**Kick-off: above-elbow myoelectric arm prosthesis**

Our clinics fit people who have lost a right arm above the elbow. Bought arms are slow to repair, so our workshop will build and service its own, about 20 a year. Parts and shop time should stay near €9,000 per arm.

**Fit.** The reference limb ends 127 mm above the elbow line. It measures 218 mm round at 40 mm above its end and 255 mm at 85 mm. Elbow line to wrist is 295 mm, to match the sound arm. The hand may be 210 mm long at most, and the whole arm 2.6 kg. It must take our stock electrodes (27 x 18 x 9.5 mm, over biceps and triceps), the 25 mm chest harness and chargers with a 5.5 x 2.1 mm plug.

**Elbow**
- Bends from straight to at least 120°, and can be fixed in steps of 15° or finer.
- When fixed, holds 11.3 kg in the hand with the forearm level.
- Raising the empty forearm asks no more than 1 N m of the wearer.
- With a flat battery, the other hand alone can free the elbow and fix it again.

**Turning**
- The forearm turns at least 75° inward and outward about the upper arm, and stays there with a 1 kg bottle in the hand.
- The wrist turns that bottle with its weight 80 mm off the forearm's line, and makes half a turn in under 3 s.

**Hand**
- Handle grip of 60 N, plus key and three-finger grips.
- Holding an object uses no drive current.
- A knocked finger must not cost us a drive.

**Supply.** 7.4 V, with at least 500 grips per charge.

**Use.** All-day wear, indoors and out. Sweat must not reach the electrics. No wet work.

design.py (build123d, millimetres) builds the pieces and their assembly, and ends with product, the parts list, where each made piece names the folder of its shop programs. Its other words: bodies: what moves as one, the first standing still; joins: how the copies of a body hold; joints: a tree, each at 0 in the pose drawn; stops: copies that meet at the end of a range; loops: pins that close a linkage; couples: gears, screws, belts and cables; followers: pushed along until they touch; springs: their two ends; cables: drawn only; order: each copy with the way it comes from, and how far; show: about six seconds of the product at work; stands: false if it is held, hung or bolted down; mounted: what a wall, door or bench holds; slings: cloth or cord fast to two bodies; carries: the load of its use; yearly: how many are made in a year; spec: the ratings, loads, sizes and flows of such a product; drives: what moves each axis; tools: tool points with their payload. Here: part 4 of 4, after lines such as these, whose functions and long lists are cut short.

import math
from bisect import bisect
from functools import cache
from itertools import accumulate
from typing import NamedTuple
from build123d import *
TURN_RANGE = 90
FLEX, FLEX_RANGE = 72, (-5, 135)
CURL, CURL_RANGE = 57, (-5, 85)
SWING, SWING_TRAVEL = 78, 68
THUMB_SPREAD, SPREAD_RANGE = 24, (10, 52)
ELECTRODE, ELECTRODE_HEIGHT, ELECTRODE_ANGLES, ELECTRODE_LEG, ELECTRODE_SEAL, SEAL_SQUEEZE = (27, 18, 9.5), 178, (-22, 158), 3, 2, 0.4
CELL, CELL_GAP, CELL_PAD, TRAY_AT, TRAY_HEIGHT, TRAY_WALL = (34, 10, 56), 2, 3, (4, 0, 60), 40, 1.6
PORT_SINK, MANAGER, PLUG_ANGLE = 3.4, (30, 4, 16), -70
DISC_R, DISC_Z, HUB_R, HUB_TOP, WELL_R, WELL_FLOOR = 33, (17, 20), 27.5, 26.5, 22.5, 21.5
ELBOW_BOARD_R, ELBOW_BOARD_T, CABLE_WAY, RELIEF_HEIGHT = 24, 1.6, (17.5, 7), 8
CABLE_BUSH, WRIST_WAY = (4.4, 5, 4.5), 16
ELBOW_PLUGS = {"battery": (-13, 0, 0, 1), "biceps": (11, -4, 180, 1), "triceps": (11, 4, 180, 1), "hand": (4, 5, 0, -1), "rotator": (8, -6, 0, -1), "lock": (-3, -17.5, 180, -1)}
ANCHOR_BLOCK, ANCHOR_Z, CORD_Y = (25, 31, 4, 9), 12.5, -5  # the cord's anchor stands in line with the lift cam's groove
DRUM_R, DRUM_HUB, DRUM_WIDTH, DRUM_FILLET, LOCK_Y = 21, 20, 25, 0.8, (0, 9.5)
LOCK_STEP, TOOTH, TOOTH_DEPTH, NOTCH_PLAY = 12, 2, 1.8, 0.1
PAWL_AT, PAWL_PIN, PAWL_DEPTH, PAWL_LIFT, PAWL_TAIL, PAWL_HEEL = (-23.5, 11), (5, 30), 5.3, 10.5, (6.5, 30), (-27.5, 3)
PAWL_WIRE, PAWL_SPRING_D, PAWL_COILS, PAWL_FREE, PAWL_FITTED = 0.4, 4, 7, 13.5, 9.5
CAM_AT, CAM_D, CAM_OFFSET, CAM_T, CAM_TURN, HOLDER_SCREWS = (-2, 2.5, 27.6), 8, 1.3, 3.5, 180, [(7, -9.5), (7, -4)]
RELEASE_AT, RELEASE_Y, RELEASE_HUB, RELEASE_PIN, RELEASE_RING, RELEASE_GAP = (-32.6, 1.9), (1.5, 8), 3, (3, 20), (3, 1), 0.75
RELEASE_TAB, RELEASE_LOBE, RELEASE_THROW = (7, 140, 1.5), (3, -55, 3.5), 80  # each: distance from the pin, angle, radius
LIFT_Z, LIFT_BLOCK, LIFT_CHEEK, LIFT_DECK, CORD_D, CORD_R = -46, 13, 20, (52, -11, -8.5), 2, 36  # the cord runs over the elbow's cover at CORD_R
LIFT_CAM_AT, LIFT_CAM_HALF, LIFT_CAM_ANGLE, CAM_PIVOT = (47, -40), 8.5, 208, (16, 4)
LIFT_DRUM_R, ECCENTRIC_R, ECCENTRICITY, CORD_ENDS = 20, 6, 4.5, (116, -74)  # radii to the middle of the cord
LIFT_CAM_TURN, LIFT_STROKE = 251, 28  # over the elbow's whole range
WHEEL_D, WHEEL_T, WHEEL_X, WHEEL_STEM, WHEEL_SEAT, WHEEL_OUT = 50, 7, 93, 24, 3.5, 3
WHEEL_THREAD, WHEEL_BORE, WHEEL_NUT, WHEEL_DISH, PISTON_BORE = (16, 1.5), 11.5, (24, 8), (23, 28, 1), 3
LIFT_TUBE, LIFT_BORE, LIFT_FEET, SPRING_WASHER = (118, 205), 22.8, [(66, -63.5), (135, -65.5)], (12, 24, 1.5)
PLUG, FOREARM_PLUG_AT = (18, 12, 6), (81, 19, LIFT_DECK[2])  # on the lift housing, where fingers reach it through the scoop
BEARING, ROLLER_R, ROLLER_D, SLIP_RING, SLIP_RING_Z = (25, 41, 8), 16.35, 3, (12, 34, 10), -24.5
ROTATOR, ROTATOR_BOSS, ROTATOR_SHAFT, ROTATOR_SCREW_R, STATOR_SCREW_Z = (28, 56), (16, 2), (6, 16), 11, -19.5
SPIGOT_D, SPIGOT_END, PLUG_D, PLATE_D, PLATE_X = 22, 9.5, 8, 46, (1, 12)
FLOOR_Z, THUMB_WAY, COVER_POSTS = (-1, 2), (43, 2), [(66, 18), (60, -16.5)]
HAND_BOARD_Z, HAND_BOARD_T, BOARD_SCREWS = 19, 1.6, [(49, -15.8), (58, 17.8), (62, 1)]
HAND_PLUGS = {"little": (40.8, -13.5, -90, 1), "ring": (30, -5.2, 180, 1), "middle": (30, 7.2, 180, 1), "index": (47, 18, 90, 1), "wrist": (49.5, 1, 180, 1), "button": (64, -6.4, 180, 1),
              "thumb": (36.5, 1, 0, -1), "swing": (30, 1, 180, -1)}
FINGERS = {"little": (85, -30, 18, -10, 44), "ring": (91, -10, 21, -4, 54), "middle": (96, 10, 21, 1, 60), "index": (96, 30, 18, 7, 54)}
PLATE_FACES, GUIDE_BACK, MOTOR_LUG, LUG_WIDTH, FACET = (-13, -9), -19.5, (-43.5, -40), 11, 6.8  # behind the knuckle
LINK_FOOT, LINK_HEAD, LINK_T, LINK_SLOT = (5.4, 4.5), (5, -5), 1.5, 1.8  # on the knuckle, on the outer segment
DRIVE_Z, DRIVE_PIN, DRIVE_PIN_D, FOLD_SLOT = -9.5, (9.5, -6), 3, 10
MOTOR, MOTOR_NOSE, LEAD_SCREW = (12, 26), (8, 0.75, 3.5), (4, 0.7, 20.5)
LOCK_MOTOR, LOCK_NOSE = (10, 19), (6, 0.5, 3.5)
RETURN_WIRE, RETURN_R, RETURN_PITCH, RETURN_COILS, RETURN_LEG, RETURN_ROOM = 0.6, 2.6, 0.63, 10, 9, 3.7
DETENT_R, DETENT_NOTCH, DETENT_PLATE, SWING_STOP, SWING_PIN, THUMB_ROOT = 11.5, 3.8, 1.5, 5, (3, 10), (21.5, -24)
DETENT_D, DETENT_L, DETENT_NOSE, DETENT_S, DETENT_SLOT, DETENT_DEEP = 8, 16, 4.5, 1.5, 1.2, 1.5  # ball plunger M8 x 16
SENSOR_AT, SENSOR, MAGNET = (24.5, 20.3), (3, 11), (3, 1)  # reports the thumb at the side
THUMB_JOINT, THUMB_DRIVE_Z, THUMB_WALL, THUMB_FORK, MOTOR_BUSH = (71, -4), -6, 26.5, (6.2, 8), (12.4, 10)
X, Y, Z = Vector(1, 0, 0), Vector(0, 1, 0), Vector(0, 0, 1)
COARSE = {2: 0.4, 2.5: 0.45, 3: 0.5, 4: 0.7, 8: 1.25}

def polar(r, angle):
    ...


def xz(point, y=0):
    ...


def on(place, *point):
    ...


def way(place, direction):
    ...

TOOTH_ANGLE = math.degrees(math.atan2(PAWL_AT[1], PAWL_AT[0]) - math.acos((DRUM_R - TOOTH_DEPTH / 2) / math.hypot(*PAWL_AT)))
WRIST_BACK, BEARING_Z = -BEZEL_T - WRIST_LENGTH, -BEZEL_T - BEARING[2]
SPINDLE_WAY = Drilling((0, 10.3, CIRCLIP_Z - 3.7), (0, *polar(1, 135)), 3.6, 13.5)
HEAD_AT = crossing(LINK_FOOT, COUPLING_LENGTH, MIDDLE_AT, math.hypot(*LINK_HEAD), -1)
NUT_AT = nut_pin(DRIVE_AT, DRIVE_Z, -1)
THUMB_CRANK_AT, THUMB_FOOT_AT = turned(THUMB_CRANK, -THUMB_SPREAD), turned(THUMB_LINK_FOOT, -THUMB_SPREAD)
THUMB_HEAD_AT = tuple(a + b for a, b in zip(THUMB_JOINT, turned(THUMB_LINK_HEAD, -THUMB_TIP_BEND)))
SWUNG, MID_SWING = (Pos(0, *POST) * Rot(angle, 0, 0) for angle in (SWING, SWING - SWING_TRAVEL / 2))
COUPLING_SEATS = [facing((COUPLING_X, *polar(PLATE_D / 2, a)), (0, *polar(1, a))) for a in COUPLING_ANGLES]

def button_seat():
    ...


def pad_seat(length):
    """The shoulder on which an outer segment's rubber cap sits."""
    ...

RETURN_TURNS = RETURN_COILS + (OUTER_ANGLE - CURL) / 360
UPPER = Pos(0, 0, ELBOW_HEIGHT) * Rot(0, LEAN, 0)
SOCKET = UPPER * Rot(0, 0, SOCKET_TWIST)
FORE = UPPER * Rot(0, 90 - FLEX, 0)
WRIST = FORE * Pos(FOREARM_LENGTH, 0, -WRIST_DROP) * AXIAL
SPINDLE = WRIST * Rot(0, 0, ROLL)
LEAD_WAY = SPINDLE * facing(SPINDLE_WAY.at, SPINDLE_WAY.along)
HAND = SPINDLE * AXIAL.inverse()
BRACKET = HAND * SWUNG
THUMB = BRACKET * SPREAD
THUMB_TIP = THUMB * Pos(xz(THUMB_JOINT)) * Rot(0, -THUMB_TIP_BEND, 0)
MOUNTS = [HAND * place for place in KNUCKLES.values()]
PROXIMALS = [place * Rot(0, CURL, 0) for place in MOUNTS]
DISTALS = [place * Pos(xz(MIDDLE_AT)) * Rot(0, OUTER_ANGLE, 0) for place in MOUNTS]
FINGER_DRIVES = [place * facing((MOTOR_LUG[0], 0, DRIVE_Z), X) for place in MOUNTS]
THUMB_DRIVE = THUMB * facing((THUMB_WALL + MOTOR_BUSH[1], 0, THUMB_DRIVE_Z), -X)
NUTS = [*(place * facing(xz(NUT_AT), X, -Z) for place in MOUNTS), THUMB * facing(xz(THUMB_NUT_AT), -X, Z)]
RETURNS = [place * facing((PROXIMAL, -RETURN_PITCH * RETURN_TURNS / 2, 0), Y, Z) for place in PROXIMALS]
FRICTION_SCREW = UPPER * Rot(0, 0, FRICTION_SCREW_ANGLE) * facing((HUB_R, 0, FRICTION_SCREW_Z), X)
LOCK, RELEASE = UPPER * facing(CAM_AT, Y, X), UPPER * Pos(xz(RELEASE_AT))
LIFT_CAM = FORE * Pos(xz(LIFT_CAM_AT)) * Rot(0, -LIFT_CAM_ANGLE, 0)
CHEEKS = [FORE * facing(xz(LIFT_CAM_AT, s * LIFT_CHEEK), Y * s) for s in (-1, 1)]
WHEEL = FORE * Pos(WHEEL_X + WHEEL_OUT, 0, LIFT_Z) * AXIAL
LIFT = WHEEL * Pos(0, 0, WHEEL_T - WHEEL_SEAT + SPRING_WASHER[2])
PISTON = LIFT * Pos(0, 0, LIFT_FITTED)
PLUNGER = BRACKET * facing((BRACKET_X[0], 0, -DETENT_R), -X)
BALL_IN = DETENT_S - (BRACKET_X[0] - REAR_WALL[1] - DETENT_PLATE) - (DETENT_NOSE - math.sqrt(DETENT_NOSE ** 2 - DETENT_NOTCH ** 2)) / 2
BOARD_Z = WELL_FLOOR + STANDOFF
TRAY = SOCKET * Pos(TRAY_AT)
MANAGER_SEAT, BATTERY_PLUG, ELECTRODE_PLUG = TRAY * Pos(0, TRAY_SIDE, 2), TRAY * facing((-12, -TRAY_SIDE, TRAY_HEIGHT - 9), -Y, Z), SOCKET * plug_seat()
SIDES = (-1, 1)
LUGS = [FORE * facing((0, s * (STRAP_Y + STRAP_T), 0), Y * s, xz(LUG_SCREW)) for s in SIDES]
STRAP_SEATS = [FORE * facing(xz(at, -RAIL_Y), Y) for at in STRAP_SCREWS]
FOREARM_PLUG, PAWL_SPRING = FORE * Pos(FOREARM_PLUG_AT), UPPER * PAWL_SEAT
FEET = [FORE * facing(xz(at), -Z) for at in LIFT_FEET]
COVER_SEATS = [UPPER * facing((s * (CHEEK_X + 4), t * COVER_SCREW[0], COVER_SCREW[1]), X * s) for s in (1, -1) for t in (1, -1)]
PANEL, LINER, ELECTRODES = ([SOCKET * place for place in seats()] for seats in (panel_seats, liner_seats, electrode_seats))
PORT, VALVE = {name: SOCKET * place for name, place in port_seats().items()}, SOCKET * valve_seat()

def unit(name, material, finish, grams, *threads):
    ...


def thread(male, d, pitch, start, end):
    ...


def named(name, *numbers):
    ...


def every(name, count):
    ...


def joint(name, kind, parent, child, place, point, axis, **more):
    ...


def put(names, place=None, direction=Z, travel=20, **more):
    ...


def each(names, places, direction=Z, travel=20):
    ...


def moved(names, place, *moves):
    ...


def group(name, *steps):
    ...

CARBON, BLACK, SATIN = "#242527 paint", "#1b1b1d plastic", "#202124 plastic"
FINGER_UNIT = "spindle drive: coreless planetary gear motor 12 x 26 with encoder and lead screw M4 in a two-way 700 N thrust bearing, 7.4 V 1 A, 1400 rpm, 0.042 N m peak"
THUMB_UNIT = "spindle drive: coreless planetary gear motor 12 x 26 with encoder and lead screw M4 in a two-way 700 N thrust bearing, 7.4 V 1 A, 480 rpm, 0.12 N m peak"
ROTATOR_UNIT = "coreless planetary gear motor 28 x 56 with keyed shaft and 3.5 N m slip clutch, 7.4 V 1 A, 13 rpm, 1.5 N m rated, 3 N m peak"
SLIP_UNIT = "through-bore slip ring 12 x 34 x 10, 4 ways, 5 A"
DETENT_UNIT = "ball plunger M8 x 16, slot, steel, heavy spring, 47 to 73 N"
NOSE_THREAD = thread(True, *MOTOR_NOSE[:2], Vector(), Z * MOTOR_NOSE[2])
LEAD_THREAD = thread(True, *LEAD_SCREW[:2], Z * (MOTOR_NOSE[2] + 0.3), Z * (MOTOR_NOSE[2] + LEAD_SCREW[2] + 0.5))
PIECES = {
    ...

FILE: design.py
    "Rotator shaft": unit(ROTATOR_UNIT, "steel", "steel", 4),
    "Slip ring stator": unit(SLIP_UNIT, "PBT-GF30", BLACK, 9), "Slip ring rotor": unit(SLIP_UNIT, "brass", "gold", 5),
    "Coaxial plug": unit("coaxial wrist plug, 4 bands, 5 A", "brass", "gold", 3), "Coaxial socket": unit("coaxial wrist socket, 4 bands, 5 A", "PBT-GF30", BLACK, 1.5),
    "Programme button": unit("self-adhesive membrane key 14 mm, 12 V 50 mA", "PET", SATIN, 0.3),
    "Swing sensor": unit("Hall switch in a 3 x 11 sleeve, 3.3 V 3 mA", "PBT-GF30", BLACK, 0.2),
    "Finger motor": unit(FINGER_UNIT, "steel", "steel", 16, NOSE_THREAD), "Finger screw": unit(FINGER_UNIT, "stainless steel", "stainless steel", 2.2, LEAD_THREAD),
    "Thumb motor": unit(THUMB_UNIT, "steel", "steel", 17, NOSE_THREAD), "Thumb screw": unit(THUMB_UNIT, "stainless steel", "stainless steel", 2.2, LEAD_THREAD),
    "Detent plunger": unit(DETENT_UNIT, "mild steel", "blackened steel", 4.8, thread(True, DETENT_D, COARSE[DETENT_D], Z * -DETENT_L, Vector())), "Detent ball": unit(DETENT_UNIT, "hardened steel", "hardened steel", 0.37),
}

TIPS = ["Short fingertip-1", "Fingertip-1", "Long fingertip-1", "Fingertip-2"]
THUMB_PINS = ["Thumb crank pin-1", "Thumb pin-1"]
OPEN = {name: CURL_RANGE[0] - CURL for name in FINGERS}
THUMB_OPEN = SPREAD_RANGE[1] - THUMB_SPREAD
FOLD_RUN = 8.5  # the drive pin's run in its slot, which lets an open finger fold by 53 degrees
WHEEL_ENDS = [(x - WHEEL_X - WHEEL_OUT) * 360 / WHEEL_THREAD[1] for x in (WHEEL_X, LIFT_TUBE[0] - WHEEL_T)]
BODIES = {
    "socket": [],
    "elbow": ["Elbow frame-1", "Thrust washer-1", "Friction ring-1", *every("Clamp half", 2), *every("Clamp screw", 6), "Track pin-1", *every("Standoff", 2), "Elbow board-1", *every("Reserve capacitor", 2), "Relief disc-1",
              *every("Relief screw", 2), "Front cover-1", "Rear cover-1", *every("Elbow cover screw", 4), "Cord screw-1", "Cord thimble-1", "Pawl pin-1", "Pawl spring-1", "Clamp shim-1",
              "Lock holder-1", *every("Holder screw", 2), "Lock motor-1", *every("Elbow stop pin", 2), *every("Axle bush", 2), "Split grommet-1", "Release pin-1", "Release O-ring-1"],
    "lock cam": ["Lock motor shaft-1", "Lock cam-1"], "pawl": ["Lock pawl-1"], "release lever": ["Release lever-1"],
    "forearm": ["Axle-1", "Lock drum-1", *(copy for name in ("Stop plate", "Axle sleeve", "Strap", "Axle washer", "Axle screw", "Lug", "Lug screw", "Forearm screw", "Cam pivot") for copy in every(name, 2)),
                *every("Strap screw", 2), *named("M4 insert", 9, 10, 11, 12), "Forearm shell-1", "Lift housing-1", "Forearm plug-1", "Wheel nut-1", "Lift spring-1", "Wrist ring-1", "Bezel-1",
                *every("Bezel screw", 8), *every("Rotator screw", 4), "Rotator-1", "Wrist bearing outer-1", "Slip ring stator-1", "Stator screw-1", "Cable bush-1"],
    "lift cam": ["Lift cam-1"], "hand wheel": ["Hand wheel-1", "Wheel washer-1"], "lift piston": ["Lift piston-1"],
    "hand": ["Rotator shaft-1", "Wrist bearing inner-1", "Circlip-1", "Slip ring rotor-1", "Wrist spindle-1", "Rotator key-1", "Coaxial plug-1", "Coaxial socket-1", "Wrist plate-1", "Hand chassis-1",
             "Knuckle block-1", "Back cover-1", "Cuff-1", "Palm cover-1", "Hand board-1", "Programme button-1", "Thumb post-1", "Detent plate-1", "Swing sensor-1", "Split grommet-2", "Lead sleeve-1",
             *(copy for name in ("Coupling screw", "Cover insert", "Hand cover screw", "Swing stop pin") for copy in every(name, 2)),
             *(copy for name in ("Plate screw", "Board standoff", "Board screw") for copy in every(name, 3)),
             *(copy for name in ("Knuckle mount", "Mount screw", "Mount dowel", "Link pin", "Finger motor") for copy in every(name, 4))],
    "thumb bracket": ["Thumb bracket-1", "Detent plunger-1", *THUMB_PINS, "Swing magnet-1"], "detent ball": ["Detent ball-1"],
    "thumb": ["Thumb body-1", "Gaiter-1", "Motor bush-1", "Thumb motor-1", *every("Thumb pivot", 2)], "thumb tip": ["Thumb tip-1", "Thumb tip pin-1", "Thumb pad-1"], "thumb link": ["Thumb link-1"],
    "thumb screw": ["Thumb screw-1"], "thumb nut": ["Drive nut-5", "Nut pin-5"], "thumb overload link": ["Thumb drive link-1"],
}
JOINTS = [
    joint("upper arm turn", "hinge", "socket", "elbow", UPPER, (0, 0, DISC_Z[1]), Z, range=[-TURN_RANGE, TURN_RANGE], holds_by=["Friction ring-1", "Collar-1"]),
    joint("lock release", "hinge", "elbow", "lock cam", LOCK, (0, 0, 0), -Z, range=[0, CAM_TURN]),
    joint("hand release", "hinge", "elbow", "release lever", RELEASE, (0, sum(RELEASE_Y) / 2, 0), -Y, range=[0, RELEASE_THROW], holds_by=["Release O-ring-1", "Release lever-1"]),
    joint("pawl", "hinge", "elbow", "pawl", UPPER, xz(PAWL_AT, sum(LOCK_Y) / 2), -Y, range=[0, PAWL_LIFT]),
    joint("elbow", "hinge", "elbow", "forearm", UPPER, (0, 0, 0), -Y, range=[a - FLEX for a in FLEX_RANGE], after={"lock release": CAM_TURN}, holds_by=["Lock pawl-1", "Lock drum-1"]),
    joint("lift cam", "hinge", "forearm", "lift cam", LIFT_CAM, (0, 0, 0), -Y),
    joint("lift setting", "screw", "forearm", "hand wheel", WHEEL, (0, 0, 0), Z, pitch=WHEEL_THREAD[1], range=WHEEL_ENDS),
    joint("lift aid", "slide", "forearm", "lift piston", PISTON, (0, 0, 0), Z),
    joint("wrist", "hinge", "forearm", "hand", WRIST, (0, 0, 0), Z),
    joint("thumb swing", "hinge", "hand", "thumb bracket", BRACKET, (THUMB_ROOT[0], 0, 0), -X, range=[0, SWING_TRAVEL], after={"upper arm turn": 0, "elbow": 0, "wrist": 0, **OPEN}, holds_by=["Detent ball-1", "Detent plate-1"]),
    joint("detent", "slide", "thumb bracket", "detent ball", PLUNGER, (0, 0, 0), -Z, range=[-BALL_IN, DETENT_S - BALL_IN]),
    joint("thumb", "hinge", "thumb bracket", "thumb", THUMB, (0, 0, 0), Y, range=[a - THUMB_SPREAD for a in SPREAD_RANGE], holds_by=["Thumb screw-1", "Drive nut-5"]),
    joint("thumb tip", "hinge", "thumb", "thumb tip", THUMB_TIP, (0, 0, 0), Y),
    joint("thumb link", "hinge", "thumb bracket", "thumb link", THUMB, xz(THUMB_FOOT_AT, 7), Y),
    joint("thumb nut", "slide", "thumb", "thumb nut", NUTS[4], (0, 0, 0), Z),
    joint("thumb overload link", "hinge", "thumb nut", "thumb overload link", NUTS[4], (0, 0, 0), Y),
    joint("thumb screw", "hinge", "thumb", "thumb screw", THUMB_DRIVE, (0, 0, 0), Z),
]
LOOPS = [{"between": ["thumb link", "thumb tip"], "at": on(THUMB, *xz(THUMB_HEAD_AT, 7)), "axis": way(THUMB, Y)},
         {"between": ["thumb overload link", "thumb bracket"], "at": on(THUMB, *xz(THUMB_CRANK_AT)), "axis": way(THUMB, Y)}]
COUPLES = [{"follows": "lift cam", "drive": "elbow", "ratio": LIFT_CAM_TURN / (FLEX_RANGE[1] - FLEX_RANGE[0]), "cable": True},
           {"follows": "lift aid", "drive": "lift cam", "ratio": LIFT_STROKE / LIFT_CAM_TURN, "cable": True},
           {"follows": "thumb screw", "drive": "thumb nut", "ratio": -360 / LEAD_SCREW[1], "between": ["Thumb screw-1", "Drive nut-5"]}]
# The screw drives lock themselves. 0.042 N m on a greased M4 gives 115 N at the nut, 9.5 mm from the knuckle; the thumb's 0.12 N m gives 330 N at 7.5 mm
DRIVES = [{"joint": "lock release", "by": ["Lock motor-1", "Lock motor shaft-1"], "rated": 0.05, "peak": 0.1, "speed": 360},
          {"joint": "wrist", "by": ["Rotator-1", "Rotator shaft-1"], "rated": 1.5, "peak": 3, "speed": 78},
          {"joint": "thumb", "by": ["Thumb motor-1", "Thumb screw-1"], "rated": 1.2, "peak": 2.4, "speed": 38}]
SPRINGS = [{"copy": "Lift spring-1", "from": ["hand wheel", LIFT.position], "to": ["lift piston", PISTON.position]},
           {"copy": "Pawl spring-1", "from": ["pawl", PAWL_SPRING.position], "to": ["elbow", on(PAWL_SPRING, 0, 0, PAWL_FITTED)]}]
JOINS = [["Collar-1", "Outer socket-1", "glue"], ["Wrist ring-1", "Forearm shell-1", "glue"], ["Programme button-1", "Back cover-1", "glue"],
         *([copy, host, "glue"] for copy, host in (
             ("Slip ring rotor-1", "Wrist spindle-1"), ("Coaxial plug-1", "Wrist spindle-1"), ("Lead sleeve-1", "Wrist spindle-1"), ("Coaxial socket-1", "Wrist plate-1"), ("Cuff-1", "Wrist plate-1"),
             ("Motor bush-1", "Thumb body-1"), ("Lock cam-1", "Lock motor shaft-1"), ("Wheel nut-1", "Lift housing-1"), ("Forearm plug-1", "Lift housing-1"),
             ("Cable bush-1", "Wrist ring-1"), ("Battery manager-1", "Battery tray-1"), ("Socket plug-1", "Battery tray-1"), ("Socket plug-2", "Inner socket-1"),
             ("Rim seal-1", "Inner socket-1"), ("Reserve capacitor-1", "Elbow board-1"), ("Reserve capacitor-2", "Elbow board-1"))),
         *([copy, host, "press"] for copies_in, host in (
             (every("M4 insert", 4) + every("M3 insert", 2), "Outer socket-1"), (named("M4 insert", 5, 6, 7, 8) + every("Electrode frame", 2) + ["Limb liner-1"], "Inner socket-1"),
             (named("M4 insert", 9, 10) + every("Cam pivot", 2), "Lift housing-1"), (named("M4 insert", 11, 12), "Forearm shell-1"), (every("Cover insert", 2), "Back cover-1"),
             (["Track pin-1", "Pawl pin-1", "Split grommet-1", *every("Axle bush", 2), *every("Elbow stop pin", 2)], "Elbow frame-1"), (["Wrist bearing inner-1"], "Wrist spindle-1"),
             (["Thumb post-1", "Split grommet-2", *every("Swing stop pin", 2)], "Hand chassis-1"), (every("Thumb pivot", 2), "Thumb body-1"),
             (THUMB_PINS, "Thumb bracket-1"), (["Thumb tip pin-1"], "Thumb tip-1"), (["Nut pin-5"], "Drive nut-5"), (["Release pin-1"], "Rear cover-1")) for copy in copies_in),
         ["Thumb pad-1", "Thumb tip-1", "glue"], ["Swing magnet-1", "Thumb bracket-1", "glue"], ["Swing sensor-1", "Hand chassis-1", "glue"],
         ["Detent plate-1", "Hand chassis-1", "glue"], ["Gaiter-1", "Palm cover-1", "glue"], ["Gaiter-1", "Thumb body-1", "glue"]]
FINGER_STEPS = []
for k, (name, mount, base, tip_place, tip) in enumerate(zip(FINGERS, MOUNTS, PROXIMALS, DISTALS, TIPS), 1):
    pivots, link_pins = named("Finger pivot", 2 * k - 1, 2 * k), [f"Link pin-{k}", f"Tip pin-{k}"]
    BODIES |= {name: [f"Finger base-{k}", *pivots, f"Return spring-{k}"], f"{name} tip": [tip, link_pins[1], f"Finger pad-{k}"], f"{name} link": [f"Coupling link-{k}"],
               f"{name} screw": [f"Finger screw-{k}"], f"{name} nut": [f"Drive nut-{k}", f"Nut pin-{k}"], f"{name} overload link": [f"Overload link-{k}", f"Drive pin-{k}"]}
    JOINTS += [joint(name, "hinge", "hand", name, mount, (0, 0, 0), Y, range=[a - CURL for a in CURL_RANGE], holds_by=[f"Finger screw-{k}", f"Drive nut-{k}"]),
               joint(f"{name} tip", "hinge", name, f"{name} tip", tip_place, (0, 0, 0), Y),
               joint(f"{name} link", "hinge", "hand", f"{name} link", mount, xz(LINK_FOOT), Y),
               joint(f"{name} nut", "slide", "hand", f"{name} nut", mount, xz(NUT_AT), X),
               joint(f"{name} overload link", "turn-slide", name, f"{name} overload link", base, xz(DRIVE_PIN), X, about=way(base, Y), range={"slide": [0, FOLD_RUN]},
                     holds_by=[f"Finger screw-{k}", f"Drive nut-{k}"]),
               joint(f"{name} screw", "hinge", "hand", f"{name} screw", FINGER_DRIVES[k - 1], (0, 0, 0), Z)]
    LOOPS += [{"between": [f"{name} link", f"{name} tip"], "at": on(mount, *xz(HEAD_AT)), "axis": way(mount, Y)},
              {"between": [f"{name} overload link", f"{name} nut"], "at": on(mount, *xz(NUT_AT)), "axis": way(mount, Y)}]
    COUPLES.append({"follows": f"{name} screw", "drive": f"{name} nut", "ratio": -360 / LEAD_SCREW[1], "between": [f"Finger screw-{k}", f"Drive nut-{k}"]})
    DRIVES.append({"joint": name, "by": [f"Finger motor-{k}", f"Finger screw-{k}"], "rated": 0.55, "peak": 1.1, "speed": 100})
    SPRINGS.append({"copy": f"Return spring-{k}", "from": [name, on(RETURNS[k - 1], RETURN_R, -RETURN_LEG, 0)], "to": [f"{name} tip", on(tip_place, RETURN_LEG, RETURN_PITCH * RETURN_TURNS / 2, RETURN_R)]})
    JOINS += [*([pivot, f"Finger base-{k}", "press"] for pivot in pivots), [link_pins[0], f"Knuckle mount-{k}", "press"], [link_pins[1], tip, "press"], [f"Nut pin-{k}", f"Drive nut-{k}", "press"],
              [f"Drive pin-{k}", f"Overload link-{k}", "press"], [f"Mount dowel-{k}", f"Knuckle mount-{k}", "press"], [f"Finger pad-{k}", tip, "glue"]]
    FINGER_STEPS += [
        group(f"{name} tip", put(tip), put(f"Finger pad-{k}", tip_place * pad_seat(FINGERS[name][4]), X, 15), put(f"Return spring-{k}", tip_place, -X, 20),
              put(f"Coupling link-{k}", tip_place, -Z, 15), put(link_pins[1], mount, Y, 15)),
        group(f"{name} rod", put(f"Drive nut-{k}"), put(f"Overload link-{k}", mount, X, 12), put(f"Nut pin-{k}", mount, Y, 10)),
        group(name, put(f"Finger base-{k}"), put(f"@{name} tip", mount, Vector(xz(HEAD_AT)) - Vector(xz(LINK_FOOT)), 45), put(pivots[1], base, Y, 20), put(f"Knuckle mount-{k}", base, -X, 25), put(pivots[0], base, Y, 20),
              put(link_pins[0], mount, Y, 18), put(f"Mount dowel-{k}", mount, -X, 12), put(f"@{name} rod", mount, -X, 20), put(f"Drive pin-{k}", mount, Y, 20)),
        put(f"@{name}", mount, X, 45), put(f"Mount screw-{k}", mount, -X, 18)]

ORDER = [
    put("Elbow frame-1"),
    *(put(f"Axle bush-{k}", UPPER, Y * s, 20) for k, s in enumerate(SIDES, 1)),
    put("Lock pawl-1", UPPER, -Z, 50), put("Pawl pin-1", UPPER, Y, 35), moved("Lock drum-1", UPPER, xz(polar(-4, TOOTH_ANGLE)), Z * -45), put(every("Stop plate", 2), UPPER, -Z, 40),
    *(put([f"Axle sleeve-{k}", f"Elbow stop pin-{k}"], UPPER, Y * s, 20) for k, s in enumerate(SIDES, 1)), put("Axle-1", UPPER, Y, 70), put("Pawl spring-1", PAWL_SPRING, Z, 12),
    group("release", put("Lock holder-1"), put(["Lock motor-1", "Lock motor shaft-1"], LOCK, -Z, 12), put("Lock cam-1", LOCK, Z, 8)),
    put("@release", UPPER, Z, 20), put(every("Holder screw", 2), UPPER, Z, 12), put(["Track pin-1", "Split grommet-1"], UPPER, Z, 12),
    group("rear cover", put("Rear cover-1"), put("Release lever-1", UPPER, xz(polar(-1, RELEASE_TAB[1])), 45), put("Release O-ring-1", UPPER, X, 40), put("Release pin-1", UPPER, Y, 30)),
    put("Front cover-1", UPPER, X, 45), put("@rear cover", UPPER, -X, 45), *each(every("Elbow cover screw", 4), COVER_SEATS, Z, 25),
    put("Cord thimble-1", UPPER, X, 10), put("Cord screw-1", UPPER, X, 14),
    group("elbow board", put("Elbow board-1"), put(every("Reserve capacitor", 2), UPPER, -Z, 15)),
    *(put(names, UPPER, Z, 30) for names in ("Thrust washer-1", "Collar-1", "Friction ring-1", "Clamp shim-1", every("Clamp half", 2), every("Clamp screw", 6), every("Standoff", 2),
                                             "@elbow board", "Relief disc-1", every("Relief screw", 2))), put("Friction screw-1", FRICTION_SCREW, Z, 12),
    *(step for name in ("Strap", "Axle washer", "Axle screw", "Lug", "Lug screw") for step in each(every(name, 2), LUGS, Z, 14)),
    group("wheel", put("Hand wheel-1"), put("Wheel nut-1", FORE, -X, 15), put("Wheel washer-1", FORE, X, 6)),
    group("lift aid", put("Lift housing-1"), *each(named("M4 insert", 9, 10), FEET, Z, 10), put("Forearm plug-1", FORE, Z, 10), put("Lift cam-1", FORE, -X, 40),
          *each(every("Cam pivot", 2), CHEEKS, Z, 28), put("@wheel", FORE, -Z, 45), put("Lift spring-1", FORE, X, 100), put("Lift piston-1", FORE, X, 40)),
    group("forearm", put("Forearm shell-1"), *each(named("M4 insert", 11, 12), STRAP_SEATS, Z, 80), moved("@lift aid", FORE, Z * 10, X * -45, Z * 10, X * -165),
          *each(every("Forearm screw", 2), FEET, Z, 15)),
    put("@forearm", FORE, X, 110), put(every("Strap screw", 2), FORE, Y, 85),
    group("spindle", put("Wrist spindle-1"), put("Lead sleeve-1", LEAD_WAY, -Z, 12), put("Coaxial plug-1", WRIST, Z, 15), put(["Wrist bearing outer-1", "Wrist bearing inner-1"], WRIST, -Z, 28), put("Circlip-1", WRIST, -Z, 20),
          put(["Slip ring stator-1", "Slip ring rotor-1"], WRIST, -Z, 18)),
    group("wrist motor", put(["Rotator-1", "Rotator shaft-1"]), put("Rotator key-1", SPINDLE, X, 5)),
    group("rotator", put("Wrist ring-1"), put("Cable bush-1", WRIST, -Z, 8), put("@wrist motor", WRIST, -Z, 19), put(every("Rotator screw", 4), WRIST, Z, 34), put("@spindle", WRIST, Z, 30),
          put("Stator screw-1", WRIST, X, 10), put("Bezel-1", WRIST, Z, 25), put(every("Bezel screw", 8), WRIST, Z, 10)),
    put("@rotator", WRIST, Z, 90),
    group("hand", put("Hand chassis-1"), put(every("Swing stop pin", 2), HAND, -X, 14), put(["Split grommet-2", *every("Board standoff", 3)], HAND, Z, 25),
          put("Palm cover-1", HAND, -Z, 40), moved("Detent plate-1", HAND * MID_SWING, X * 6, Z * -30), put("Knuckle block-1", HAND, X, 20), *FINGER_STEPS,
          *(moved([f"Finger motor-{k}", f"Finger screw-{k}"], place, X * -26, Z * 35) for k, place in enumerate(MOUNTS, 1)),
          put("Swing sensor-1", HAND, Z, 14), put("Wrist plate-1", HAND, -X, 15), put("Coaxial socket-1", HAND, -X, 22), put(every("Plate screw", 3), HAND, -X, 18),
          group("thumb rod", put("Drive nut-5"), put("Thumb drive link-1", THUMB, -X, 12), put("Nut pin-5", THUMB, Y, 10)),
          group("thumb tip", put("Thumb tip-1"), put("Thumb pad-1", THUMB_TIP, X, 15), put("Thumb tip pin-1", THUMB, Y, 14), put("Thumb link-1", THUMB, Y, 5)),
          group("thumb bracket", put("Thumb bracket-1"), put(["Detent plunger-1", "Detent ball-1"], BRACKET, X, 20), put("Swing magnet-1", BRACKET, Y, 5)),
          group("thumb drive", put("Motor bush-1"), put(["Thumb motor-1", "Thumb screw-1"], THUMB, X, 30)),
          group("thumb", put("Thumb body-1"), put("@thumb drive", THUMB, X, 70), put("@thumb rod", THUMB, -X, 40),
                put("@thumb tip", THUMB, Vector(xz(THUMB_HEAD_AT)) - Vector(xz(THUMB_FOOT_AT)), 80), put("Thumb pivot-2", THUMB, Y, 24), put("@thumb bracket", THUMB, -X, 30),
                put("Thumb pivot-1", THUMB, Y, 24), put(THUMB_PINS, THUMB, Y, 24), put("Gaiter-1", THUMB, X, 110)),
          put("@thumb", BRACKET, -Z, 35), put("Thumb post-1", HAND, -X, 42),
          put("Hand board-1", HAND, Z, 25), put(every("Board screw", 3), HAND, Z, 8),
          group("back", put("Back cover-1"), put(every("Cover insert", 2), HAND, -Z, 8), put("Programme button-1", HAND * button_seat(), Z, 5)),
          put("@back", HAND, Z, 35), put(every("Hand cover screw", 2), HAND, -Z, 18)),
    put("@hand", HAND, X, 25), put("Cuff-1", HAND, Z, 30), *each(every("Coupling screw", 2), [HAND * place for place in COUPLING_SEATS], Z, 24),
    group("socket", put("Outer socket-1"), *each(every("M4 insert", 4), PANEL, Z, 12), put(every("M3 insert", 2), SOCKET, Z, 8),
          *each(["Switch-1", "Charge socket-1"], [PORT["switch"], PORT["jack"]], Z, 20),
          *({"put": [name], "path": [way(PORT[port], Z * -14), way(SOCKET, X * -10), way(SOCKET, Z * 160)]}
            for name, port in (("Panel nut-1", "switch"), ("Charge socket nut-1", "jack")))),
    group("tray", put("Battery tray-1"), put("Battery manager-1", SOCKET, Y, 6), put("Socket plug-1", SOCKET, -Y, 8)),
    put("@socket", SOCKET, Z, 40), moved("@tray", SOCKET, Z * 150, Y * -90),
    group("battery", put("Cell-1"), put("Cell pad-1", SOCKET, Y, 5), put("Cell-2", SOCKET, Y, 5)), moved("@battery", SOCKET, Z * 110, Y * -90),
    moved("Battery bridge-1", SOCKET, Z * 140, Y * -90), put(every("Tray screw", 2), SOCKET, Z, 12),
    group("inner socket", put("Inner socket-1"), *each(named("M4 insert", 5, 6, 7, 8), LINER, Z, 8), moved("Limb liner-1", SOCKET, (12, 12, 120)),
          *each([[f"Electrode-{k}", f"Electrode frame-{k}"] for k in (1, 2)], ELECTRODES, Z, 12), put("Socket plug-2", ELECTRODE_PLUG, Z, 8), put("Rim seal-1", SOCKET, Z, 30)),
    moved("@inner socket", SOCKET, (0, -2, 5), (1, -3.5, 5), (0, -5, 20), (0, -10, 40), (0, -80, 70)),
    *each(every("Harness anchor", 2), LINER, Z, 8), *each(every("Anchor screw", 2) + every("Socket screw", 2), LINER, Z, 14),
    put("Valve O-ring-1", VALVE, Z, 15), put("Suction valve-1", VALVE, Z, 25),
    put("Shoulder panel-1", SOCKET, -Y, 90), *each(every("Panel screw", 4), PANEL, Z, 12),
]


def run(body_name, place, *spots):
    """Points of a cable in one body, each with the direction in which it runs there."""
    return [[body_name, on(place, *at), way(place, Vector(direction).normalized())] for at, direction in spots]


def cable(d, finish, *runs):
    return {"d": d, "finish": finish, "through": [spot for spots in runs for spot in spots]}


def plugged(board, name, beside=0.0):
    """The end of a lead, which runs into a plug on the elbow's or the hand's board."""
    body_name, place, plugs, z, thickness = ("elbow", UPPER, ELBOW_PLUGS, BOARD_Z, ELBOW_BOARD_T) if board == "elbow" else ("hand", HAND, HAND_PLUGS, HAND_BOARD_Z, HAND_BOARD_T)
    x, y, angle, side = plugs[name]
    high = 1.4 if name in ("hand", "wrist") else 0.85
    return run(body_name, place * Pos(x, y, z + thickness / 2 + side * (thickness / 2 + high)) * Rot(0, 0, angle), ((2, beside, 0), -X))


def backward(spots):
    return [[body_name, at, -direction] for body_name, at, direction in spots[::-1]]


def down_the_neck(x, y):
    """Through the relief disc, on the axis of the upper arm, where a lead can twist."""
    return run("elbow", UPPER, ((x, y, BOARD_Z + ELBOW_BOARD_T + RELIEF_HEIGHT), -Z))


def terminal(name, x, direction):
    return run("socket", PORT[name], ((x, 0, {"switch": -17, "jack": -13}[name]), direction))

def cell_tab(side, x, direction):
    return run("socket", TRAY, ((x, {-1: -2.5, 1: 7}[side], CELL[2]), direction))


def manager_pad(x, direction):
    return run("socket", MANAGER_SEAT, ((x, MANAGER[1] / 2, MANAGER[2]), direction))


def plug_end(body_name, place, end, y, direction=X):
    """The end of a lead at one end of an in-line plug."""
    return run(body_name, place, ((end * PLUG[0] / 2, y, PLUG[2] / 2), direction))


def elbow_loop(y):
    return run("forearm", FORE, ((34, 16 + y, -50), (1, 0.5, 0)), ((45, 24.5 + y, -34), Z), ((47, 23 + y, -14), (0.3, -0.1, 1)), ((58, 20 + y, -5.5), X)) + plug_end("forearm", FOREARM_PLUG, -1, y)


def wound(body_name, y, offset, r, *angles):
    """A cord on the lift cam's drum or eccentric."""
    return run(body_name, LIFT_CAM * Pos(offset, y, 0), *((xz(polar(r + 0.05, a)), xz(polar(1, a + 90))) for a in angles))


HAND_LEAD = 2.8  # two AWG 22 cores for the 5 A supply and two AWG 30 for the signals, in PTFE
RED, WIRE, GREY, CORD = "red plastic", "black plastic", "grey plastic", "#e6e2d8 plastic"
ANCHOR, KNOT = (ANCHOR_BLOCK[1] + 2, CORD_Y, ANCHOR_Z - 2.3), (ANCHOR_BLOCK[1] + 4.3, CORD_Y, 1)
# Rail 7.4 V, 5 A peak, since one of elbow, wrist and hand is worked at a time: two protected cells in series (2.2 Ah) > battery manager > switch > battery plug > elbow board, 5 A fuse.
#   The manager takes the cells' plus, mid-point, minus and thermistor, and the charge socket, which is dead without a charger; with one, the arm is cut off on both poles.
#   The switch cuts every drive; only a raised lock cam still turns down, on the reserve. Both leads to the forearm hang in a loop that feeds the elbow's swing, and part at the forearm plug.
# Rail 3.3 V, 0.1 A: a regulator on each board, for its controller, the encoders and the swing sensor.
# Reserve 5 V: two 1 F capacitors in series under the elbow board, charged at 0.1 A. Diodes let them feed only that board's controller and the lock motor.
#   When the 7.4 V rail drops out, the controller turns the lock cam down; it lifts the cam only once they are charged.
# Every motor has its own H-bridge and shunt, by which the controller reads its current and limits it.
# Elbow board: biceps and triceps electrodes (3 cores each) > electrode plug > controller; lock motor 0.3 A and rotator 1 A (2 cores each);
#   7.4 V, ground, open and close (4 cores) > slip ring > coaxial plug > hand board.
#   Its beeper sounds once when the hand is selected, twice for the wrist, three times for the elbow, and long before the lock opens; under 6.8 V it warns every minute.
# Hand board: five motors, 1 A each, with their encoders (flat leads of 5 cores), zeroed where each nut meets its stop; programme button (2 cores); swing sensor (3 cores).
CABLES = [
    cable(1.4, RED, cell_tab(-1, 12, (0, 0.5, 1)), cell_tab(1, 12, (0, 0.5, -1))),
    *(cable(d, finish, cell_tab(1, x, (0, 0.3, 1)), run("socket", TRAY, ((x, 15, CELL[2] - 3), -Z)), manager_pad(x, -Z)) for d, finish, x in ((1.4, RED, -8), (0.8, GREY, 8), (0.8, GREY, 12))),
    cable(1.4, WIRE, cell_tab(-1, -12, (0, 0.3, 1)), run("socket", TRAY, ((-12, 7, CELL[2] + 4), Y), ((-12, 15, CELL[2] - 3), -Z)), manager_pad(-12, -Z)),
    *(cable(1, finish, terminal("jack", x, -Z), manager_pad(2 - x, -Z)) for finish, x in ((RED, -1.5), (WIRE, 1.5))),
    cable(1.4, RED, manager_pad(-4, Z), run("socket", SOCKET, ((6, 17.5, 106), (0.6, 0, 1)), ((24, 15.5, 115), X)), terminal("switch", -2, Z)),
    cable(1.4, RED, terminal("switch", 2, -Z), run("socket", SOCKET, ((30, 2, 117), (0, -1, -0.2)), ((22, -17, 112), (-1, -0.2, 0)), ((-1, -16, 109), (-1, 0, -0.4))), plug_end("socket", BATTERY_PLUG, 1, -2, -X)),
    cable(1.4, WIRE, manager_pad(-14.5, (-0.5, 0, 1)), run("socket", SOCKET, ((-20, 9, 96), (-0.2, -0.7, 0.7)), ((-19, -11, 108), (0.4, -1, 0))), plug_end("socket", BATTERY_PLUG, 1, 2, -X)),
    *(cable(1.4, finish, plug_end("socket", BATTERY_PLUG, -1, 2 * s, -X), run("socket", SOCKET, ((-8 - 2 * s, -16, 63), -Z), ((-6 - s, -9 + s, 54.5), (0.5, 0.8, -0.1))),
            down_the_neck(-1.5, 1.2 * s), plugged("elbow", "battery", -s)) for finish, s in ((RED, -1), (WIRE, 1))),
    cable(1.4, GREY, run("socket", ELECTRODES[0], ((ELECTRODE[0] / 2, 5, 8.5), X)), run("socket", ELECTRODE_PLUG, ((33, -12, 2.5), Y)), plug_end("socket", ELECTRODE_PLUG, 1, -2, -X)),
    cable(1.4, GREY, run("socket", ELECTRODES[1], ((ELECTRODE[0] / 2, -5, 8.5), X)),
          run("socket", SOCKET, ((-41.5, -8, 198), -Y), ((-28.5, -35.5, 197), (1, -1, 0)), ((0, -47.5, 192), (1, 0, -0.3))), plug_end("socket", ELECTRODE_PLUG, 1, 2, -X)),
    *(cable(1.4, GREY, plug_end("socket", ELECTRODE_PLUG, -1, 2 * s, -X), run("socket", SOCKET, ((25 - 2 * s, -28, 115), (-0.1, 0.2, -1)), ((19 - 2 * s, -20, 68), (-0.3, 0.2, -1)), ((9 - s, -10 - s, 54.5), (-0.7, 0.7, -0.15))),
            down_the_neck(1.5, -1.2 * s), plugged("elbow", name)) for name, s in (("biceps", 1), ("triceps", -1))),
    *(cable(0.8, finish, run("elbow", LOCK, ((x, 0, -LOCK_MOTOR[1]), -Z)), run("elbow", UPPER, ((-6, -19.6 - x, 28.5), -X), ((-10, -17.5 - x, 32), Z)), plugged("elbow", "lock", x))
      for finish, x in ((RED, 0.6), (WIRE, -0.6))),
    cable(HAND_LEAD, WIRE, backward(plugged("elbow", "hand")), run("elbow", UPPER, ((17.5, 7.9, WELL_FLOOR), -Z), ((17.6, 7.9, 17), -Z), ((24.5, 11, -2), -Z), ((18, 10.8, -30), (-0.1, 0, -1))),
          elbow_loop(1.5)),
    cable(HAND_LEAD, WIRE, plug_end("forearm", FOREARM_PLUG, 1, 1.5), run("forearm", FORE, ((130, 18, -3), X), ((222, 7, -3.5), (1, -0.25, 0))),
          run("forearm", WRIST, ((0, WRIST_WAY - 0.45, WRIST_BACK - 6), Z), ((0, WRIST_WAY - 0.45, SLIP_RING_Z), Z))),
    cable(1.6, GREY, backward(plugged("elbow", "rotator")), run("elbow", UPPER, ((17.5, 5.6, WELL_FLOOR), -Z), ((17.6, 5.6, 17), -Z), ((24.5, 8, -2), -Z), ((18, 7.5, -30), (-0.1, 0, -1))),
          elbow_loop(-1.5)),
    cable(1.6, GREY, plug_end("forearm", FOREARM_PLUG, 1, -1.5), run("forearm", FORE, ((130, 15, -7), X), ((196, 19, -17), (1, 0, -0.3))),
          run("forearm", WRIST, ((ROTATOR[0] / 2 - 2, 0, WRIST_BACK - ROTATOR[1] + 3), (-1, 0, 0.6)))),
    cable(HAND_LEAD, WIRE, run("hand", SPINDLE, *((Vector(SPINDLE_WAY.at) + Vector(SPINDLE_WAY.along) * far, SPINDLE_WAY.along) for far in (2.1, 11.5)), ((0, 0.4, SPIGOT_END - 12), Z))),
    cable(HAND_LEAD, WIRE, run("hand", HAND, ((16, 1, PLUG_D / 2), Z), ((16.5, 1, 13), (0.1, 0, 1)), ((25, 1, HAND_BOARD_Z + 2.5), X)), plugged("hand", "wrist")),
    *(cable(1, GREY, run("hand", mount, ((MOTOR_LUG[0] - MOTOR[1], 0, DRIVE_Z + 1.5), -X), ((MOTOR_LUG[0] - MOTOR[1] - 3.7, 0, DRIVE_Z + 5.2), Z)), plugged("hand", name))
      for name, mount in zip(("ring", "middle"), MOUNTS[1:3])),
    *(cable(1, GREY, run("hand", mount, ((MOTOR_LUG[0] - MOTOR[1] + 1, 0, DRIVE_Z + MOTOR[0] / 2 - 1), (0.6, 0, 1))), run("hand", HAND, (at, X)), plugged("hand", name))
      for name, mount, at in (("little", MOUNTS[0], (35, -22.5, 18)), ("index", MOUNTS[3], (42, 26, 18)))),
    cable(1, GREY, run("thumb", THUMB, ((THUMB_WALL + MOTOR_BUSH[1] + MOTOR[1], -1, THUMB_DRIVE_Z + 1), X), ((61, -1, 2.5), -X), ((17, -1, 2.5), -X)),
          run("hand", HAND, ((42, 14, -14), (0.1, -1, 0.5)), ((*THUMB_WAY, FLOOR_Z[0]), Z), ((49, 1, 7), X), ((55, 0.8, 12), Z), ((48, 1, 17), -X)), plugged("hand", "thumb")),
    *(cable(0.5, finish, run("hand", HAND, ((SENSOR_AT[0] + k * 0.6, SENSOR_AT[1], FLOOR_Z[1] + 0.7), Z), ((22 + k * 0.6, 12, 9), (-0.1, -1, 0.3)), ((23 + k * 0.4, 2.5 - k * 0.6, 15), Z)),
            plugged("hand", "swing", k * 1.2)) for k, finish in ((1, RED), (0, GREY), (-1, WIRE))),
    cable(0.4, GREY, run("hand", HAND * button_seat(), ((0, 0, 0), -Z)), run("hand", HAND, ((39, -1, 24), (1, -0.6, 0)), ((54, -6.4, 23.5), (1, 0, -0.2))), plugged("hand", "button")),
    # The lift aid's two cords, and the tail of the knot on the elbow
    cable(CORD_D, CORD, run("elbow", UPPER, (ANCHOR, (0.35, 0, -1))), run("forearm", FORE, (xz(polar(CORD_R + 0.3, -15), CORD_Y), xz(polar(1, -105)))),
          wound("forearm", CORD_Y, 0, LIFT_DRUM_R, *range(164 - LIFT_CAM_ANGLE, 100, 40)), wound("lift cam", CORD_Y, 0, LIFT_DRUM_R, CORD_ENDS[0])),
    cable(CORD_D, CORD, wound("lift cam", 0, ECCENTRICITY, ECCENTRIC_R, CORD_ENDS[1]), wound("forearm", 0, ECCENTRICITY, ECCENTRIC_R, -29, 16, 271 - LIFT_CAM_ANGLE),
          run("lift piston", PISTON, ((0, 0, 5), Z))),
    cable(CORD_D, CORD, run("elbow", UPPER, (KNOT, (0, -0.6, -1)), ((KNOT[0] - 1, CORD_Y - 7, -8), (-0.2, -0.6, -1)))),
]

AT_REST = dict.fromkeys(("upper arm turn", "elbow", "wrist", "thumb swing", *FINGERS), 0)
MOVES = [(AT_REST | {"lock release": CAM_TURN, "thumb": THUMB_OPEN, **OPEN}, 1),
         ({"elbow": -3 * LOCK_STEP, "wrist": -100, "thumb swing": SWING_TRAVEL}, 1.3),
         ({"lock release": 0, "thumb": -4, **dict.fromkeys(FINGERS, -18), "index": -16}, 1),
         ({"lock release": CAM_TURN}, 0.5),
         ({"elbow": 4 * LOCK_STEP, "upper arm turn": 30, "wrist": 0}, 1.3),
         ({"lock release": 0, "thumb": THUMB_OPEN, **OPEN}, 0.9),
         ({"lock release": CAM_TURN, "thumb swing": 0}, 0.5),
         (AT_REST, 0.8),
         ({"lock release": 0, "thumb": 0}, 0.8)]

product = {
    "name": "Above-elbow myoelectric arm prosthesis",
    "yearly": 20,
    "pieces": PIECES, "bodies": BODIES, "joins": JOINS, "joints": JOINTS, "loops": LOOPS, "couples": COUPLES, "drives": DRIVES, "springs": SPRINGS, "cables": CABLES, "order": ORDER,
    "stops": [*({"joint": "upper arm turn", "at": s * TURN_RANGE, "between": ["Track pin-1", "Collar-1"]} for s in SIDES),
              *({"joint": "elbow", "at": a - FLEX, "between": ["Stop plate-1", "Elbow stop pin-1"]} for a in FLEX_RANGE),
              *({"joint": "thumb swing", "at": a, "between": ["Thumb bracket-1", pin]} for a, pin in zip((0, SWING_TRAVEL), every("Swing stop pin", 2))),
              *({"joint": name, "at": OPEN[name], "between": [f"Finger base-{k}", f"Knuckle mount-{k}"]} for k, name in enumerate(FINGERS, 1)),
              *({"joint": "hand release", "at": a, "between": ["Release lever-1", "Rear cover-1"]} for a in (0, RELEASE_THROW)),
              {"joint": "thumb", "at": THUMB_OPEN, "between": ["Thumb body-1", "Thumb crank pin-1"]},
              *({"joint": "lift setting", "at": end, "between": ["Hand wheel-1", "Lift housing-1"]} for end in WHEEL_ENDS)],
    "followers": [{"joint": "detent", "between": ["Detent ball-1", "Detent plate-1"], "toward": -1},
                  {"joint": "pawl", "between": ["Lock pawl-1", "Lock cam-1", "Release lever-1", "Lock drum-1"], "toward": -1},
                  *({"joint": f"{name} overload link.slide", "between": [f"Drive pin-{k}", f"Finger base-{k}"], "toward": -1} for k, name in enumerate(FINGERS, 1))],
    "slings": [["Gaiter-1", "hand", "thumb"]],
    "tools": [{"on": "Hand chassis-1", "at": on(HAND, 85, 0, -12), "payload_kg": 11.3}],
    "carries": [{"on": ["Hand chassis-1"], "newtons": 111}],
    "show": [{"move": pose, "seconds": seconds} for pose, (_, seconds) in zip(accumulate((move for move, _ in MOVES), lambda pose, move: pose | move), MOVES)],
    "stands": False, "mounted": ["Inner socket-1"],
    "spec": {"grams": 2100, "volts": 7.4},
}
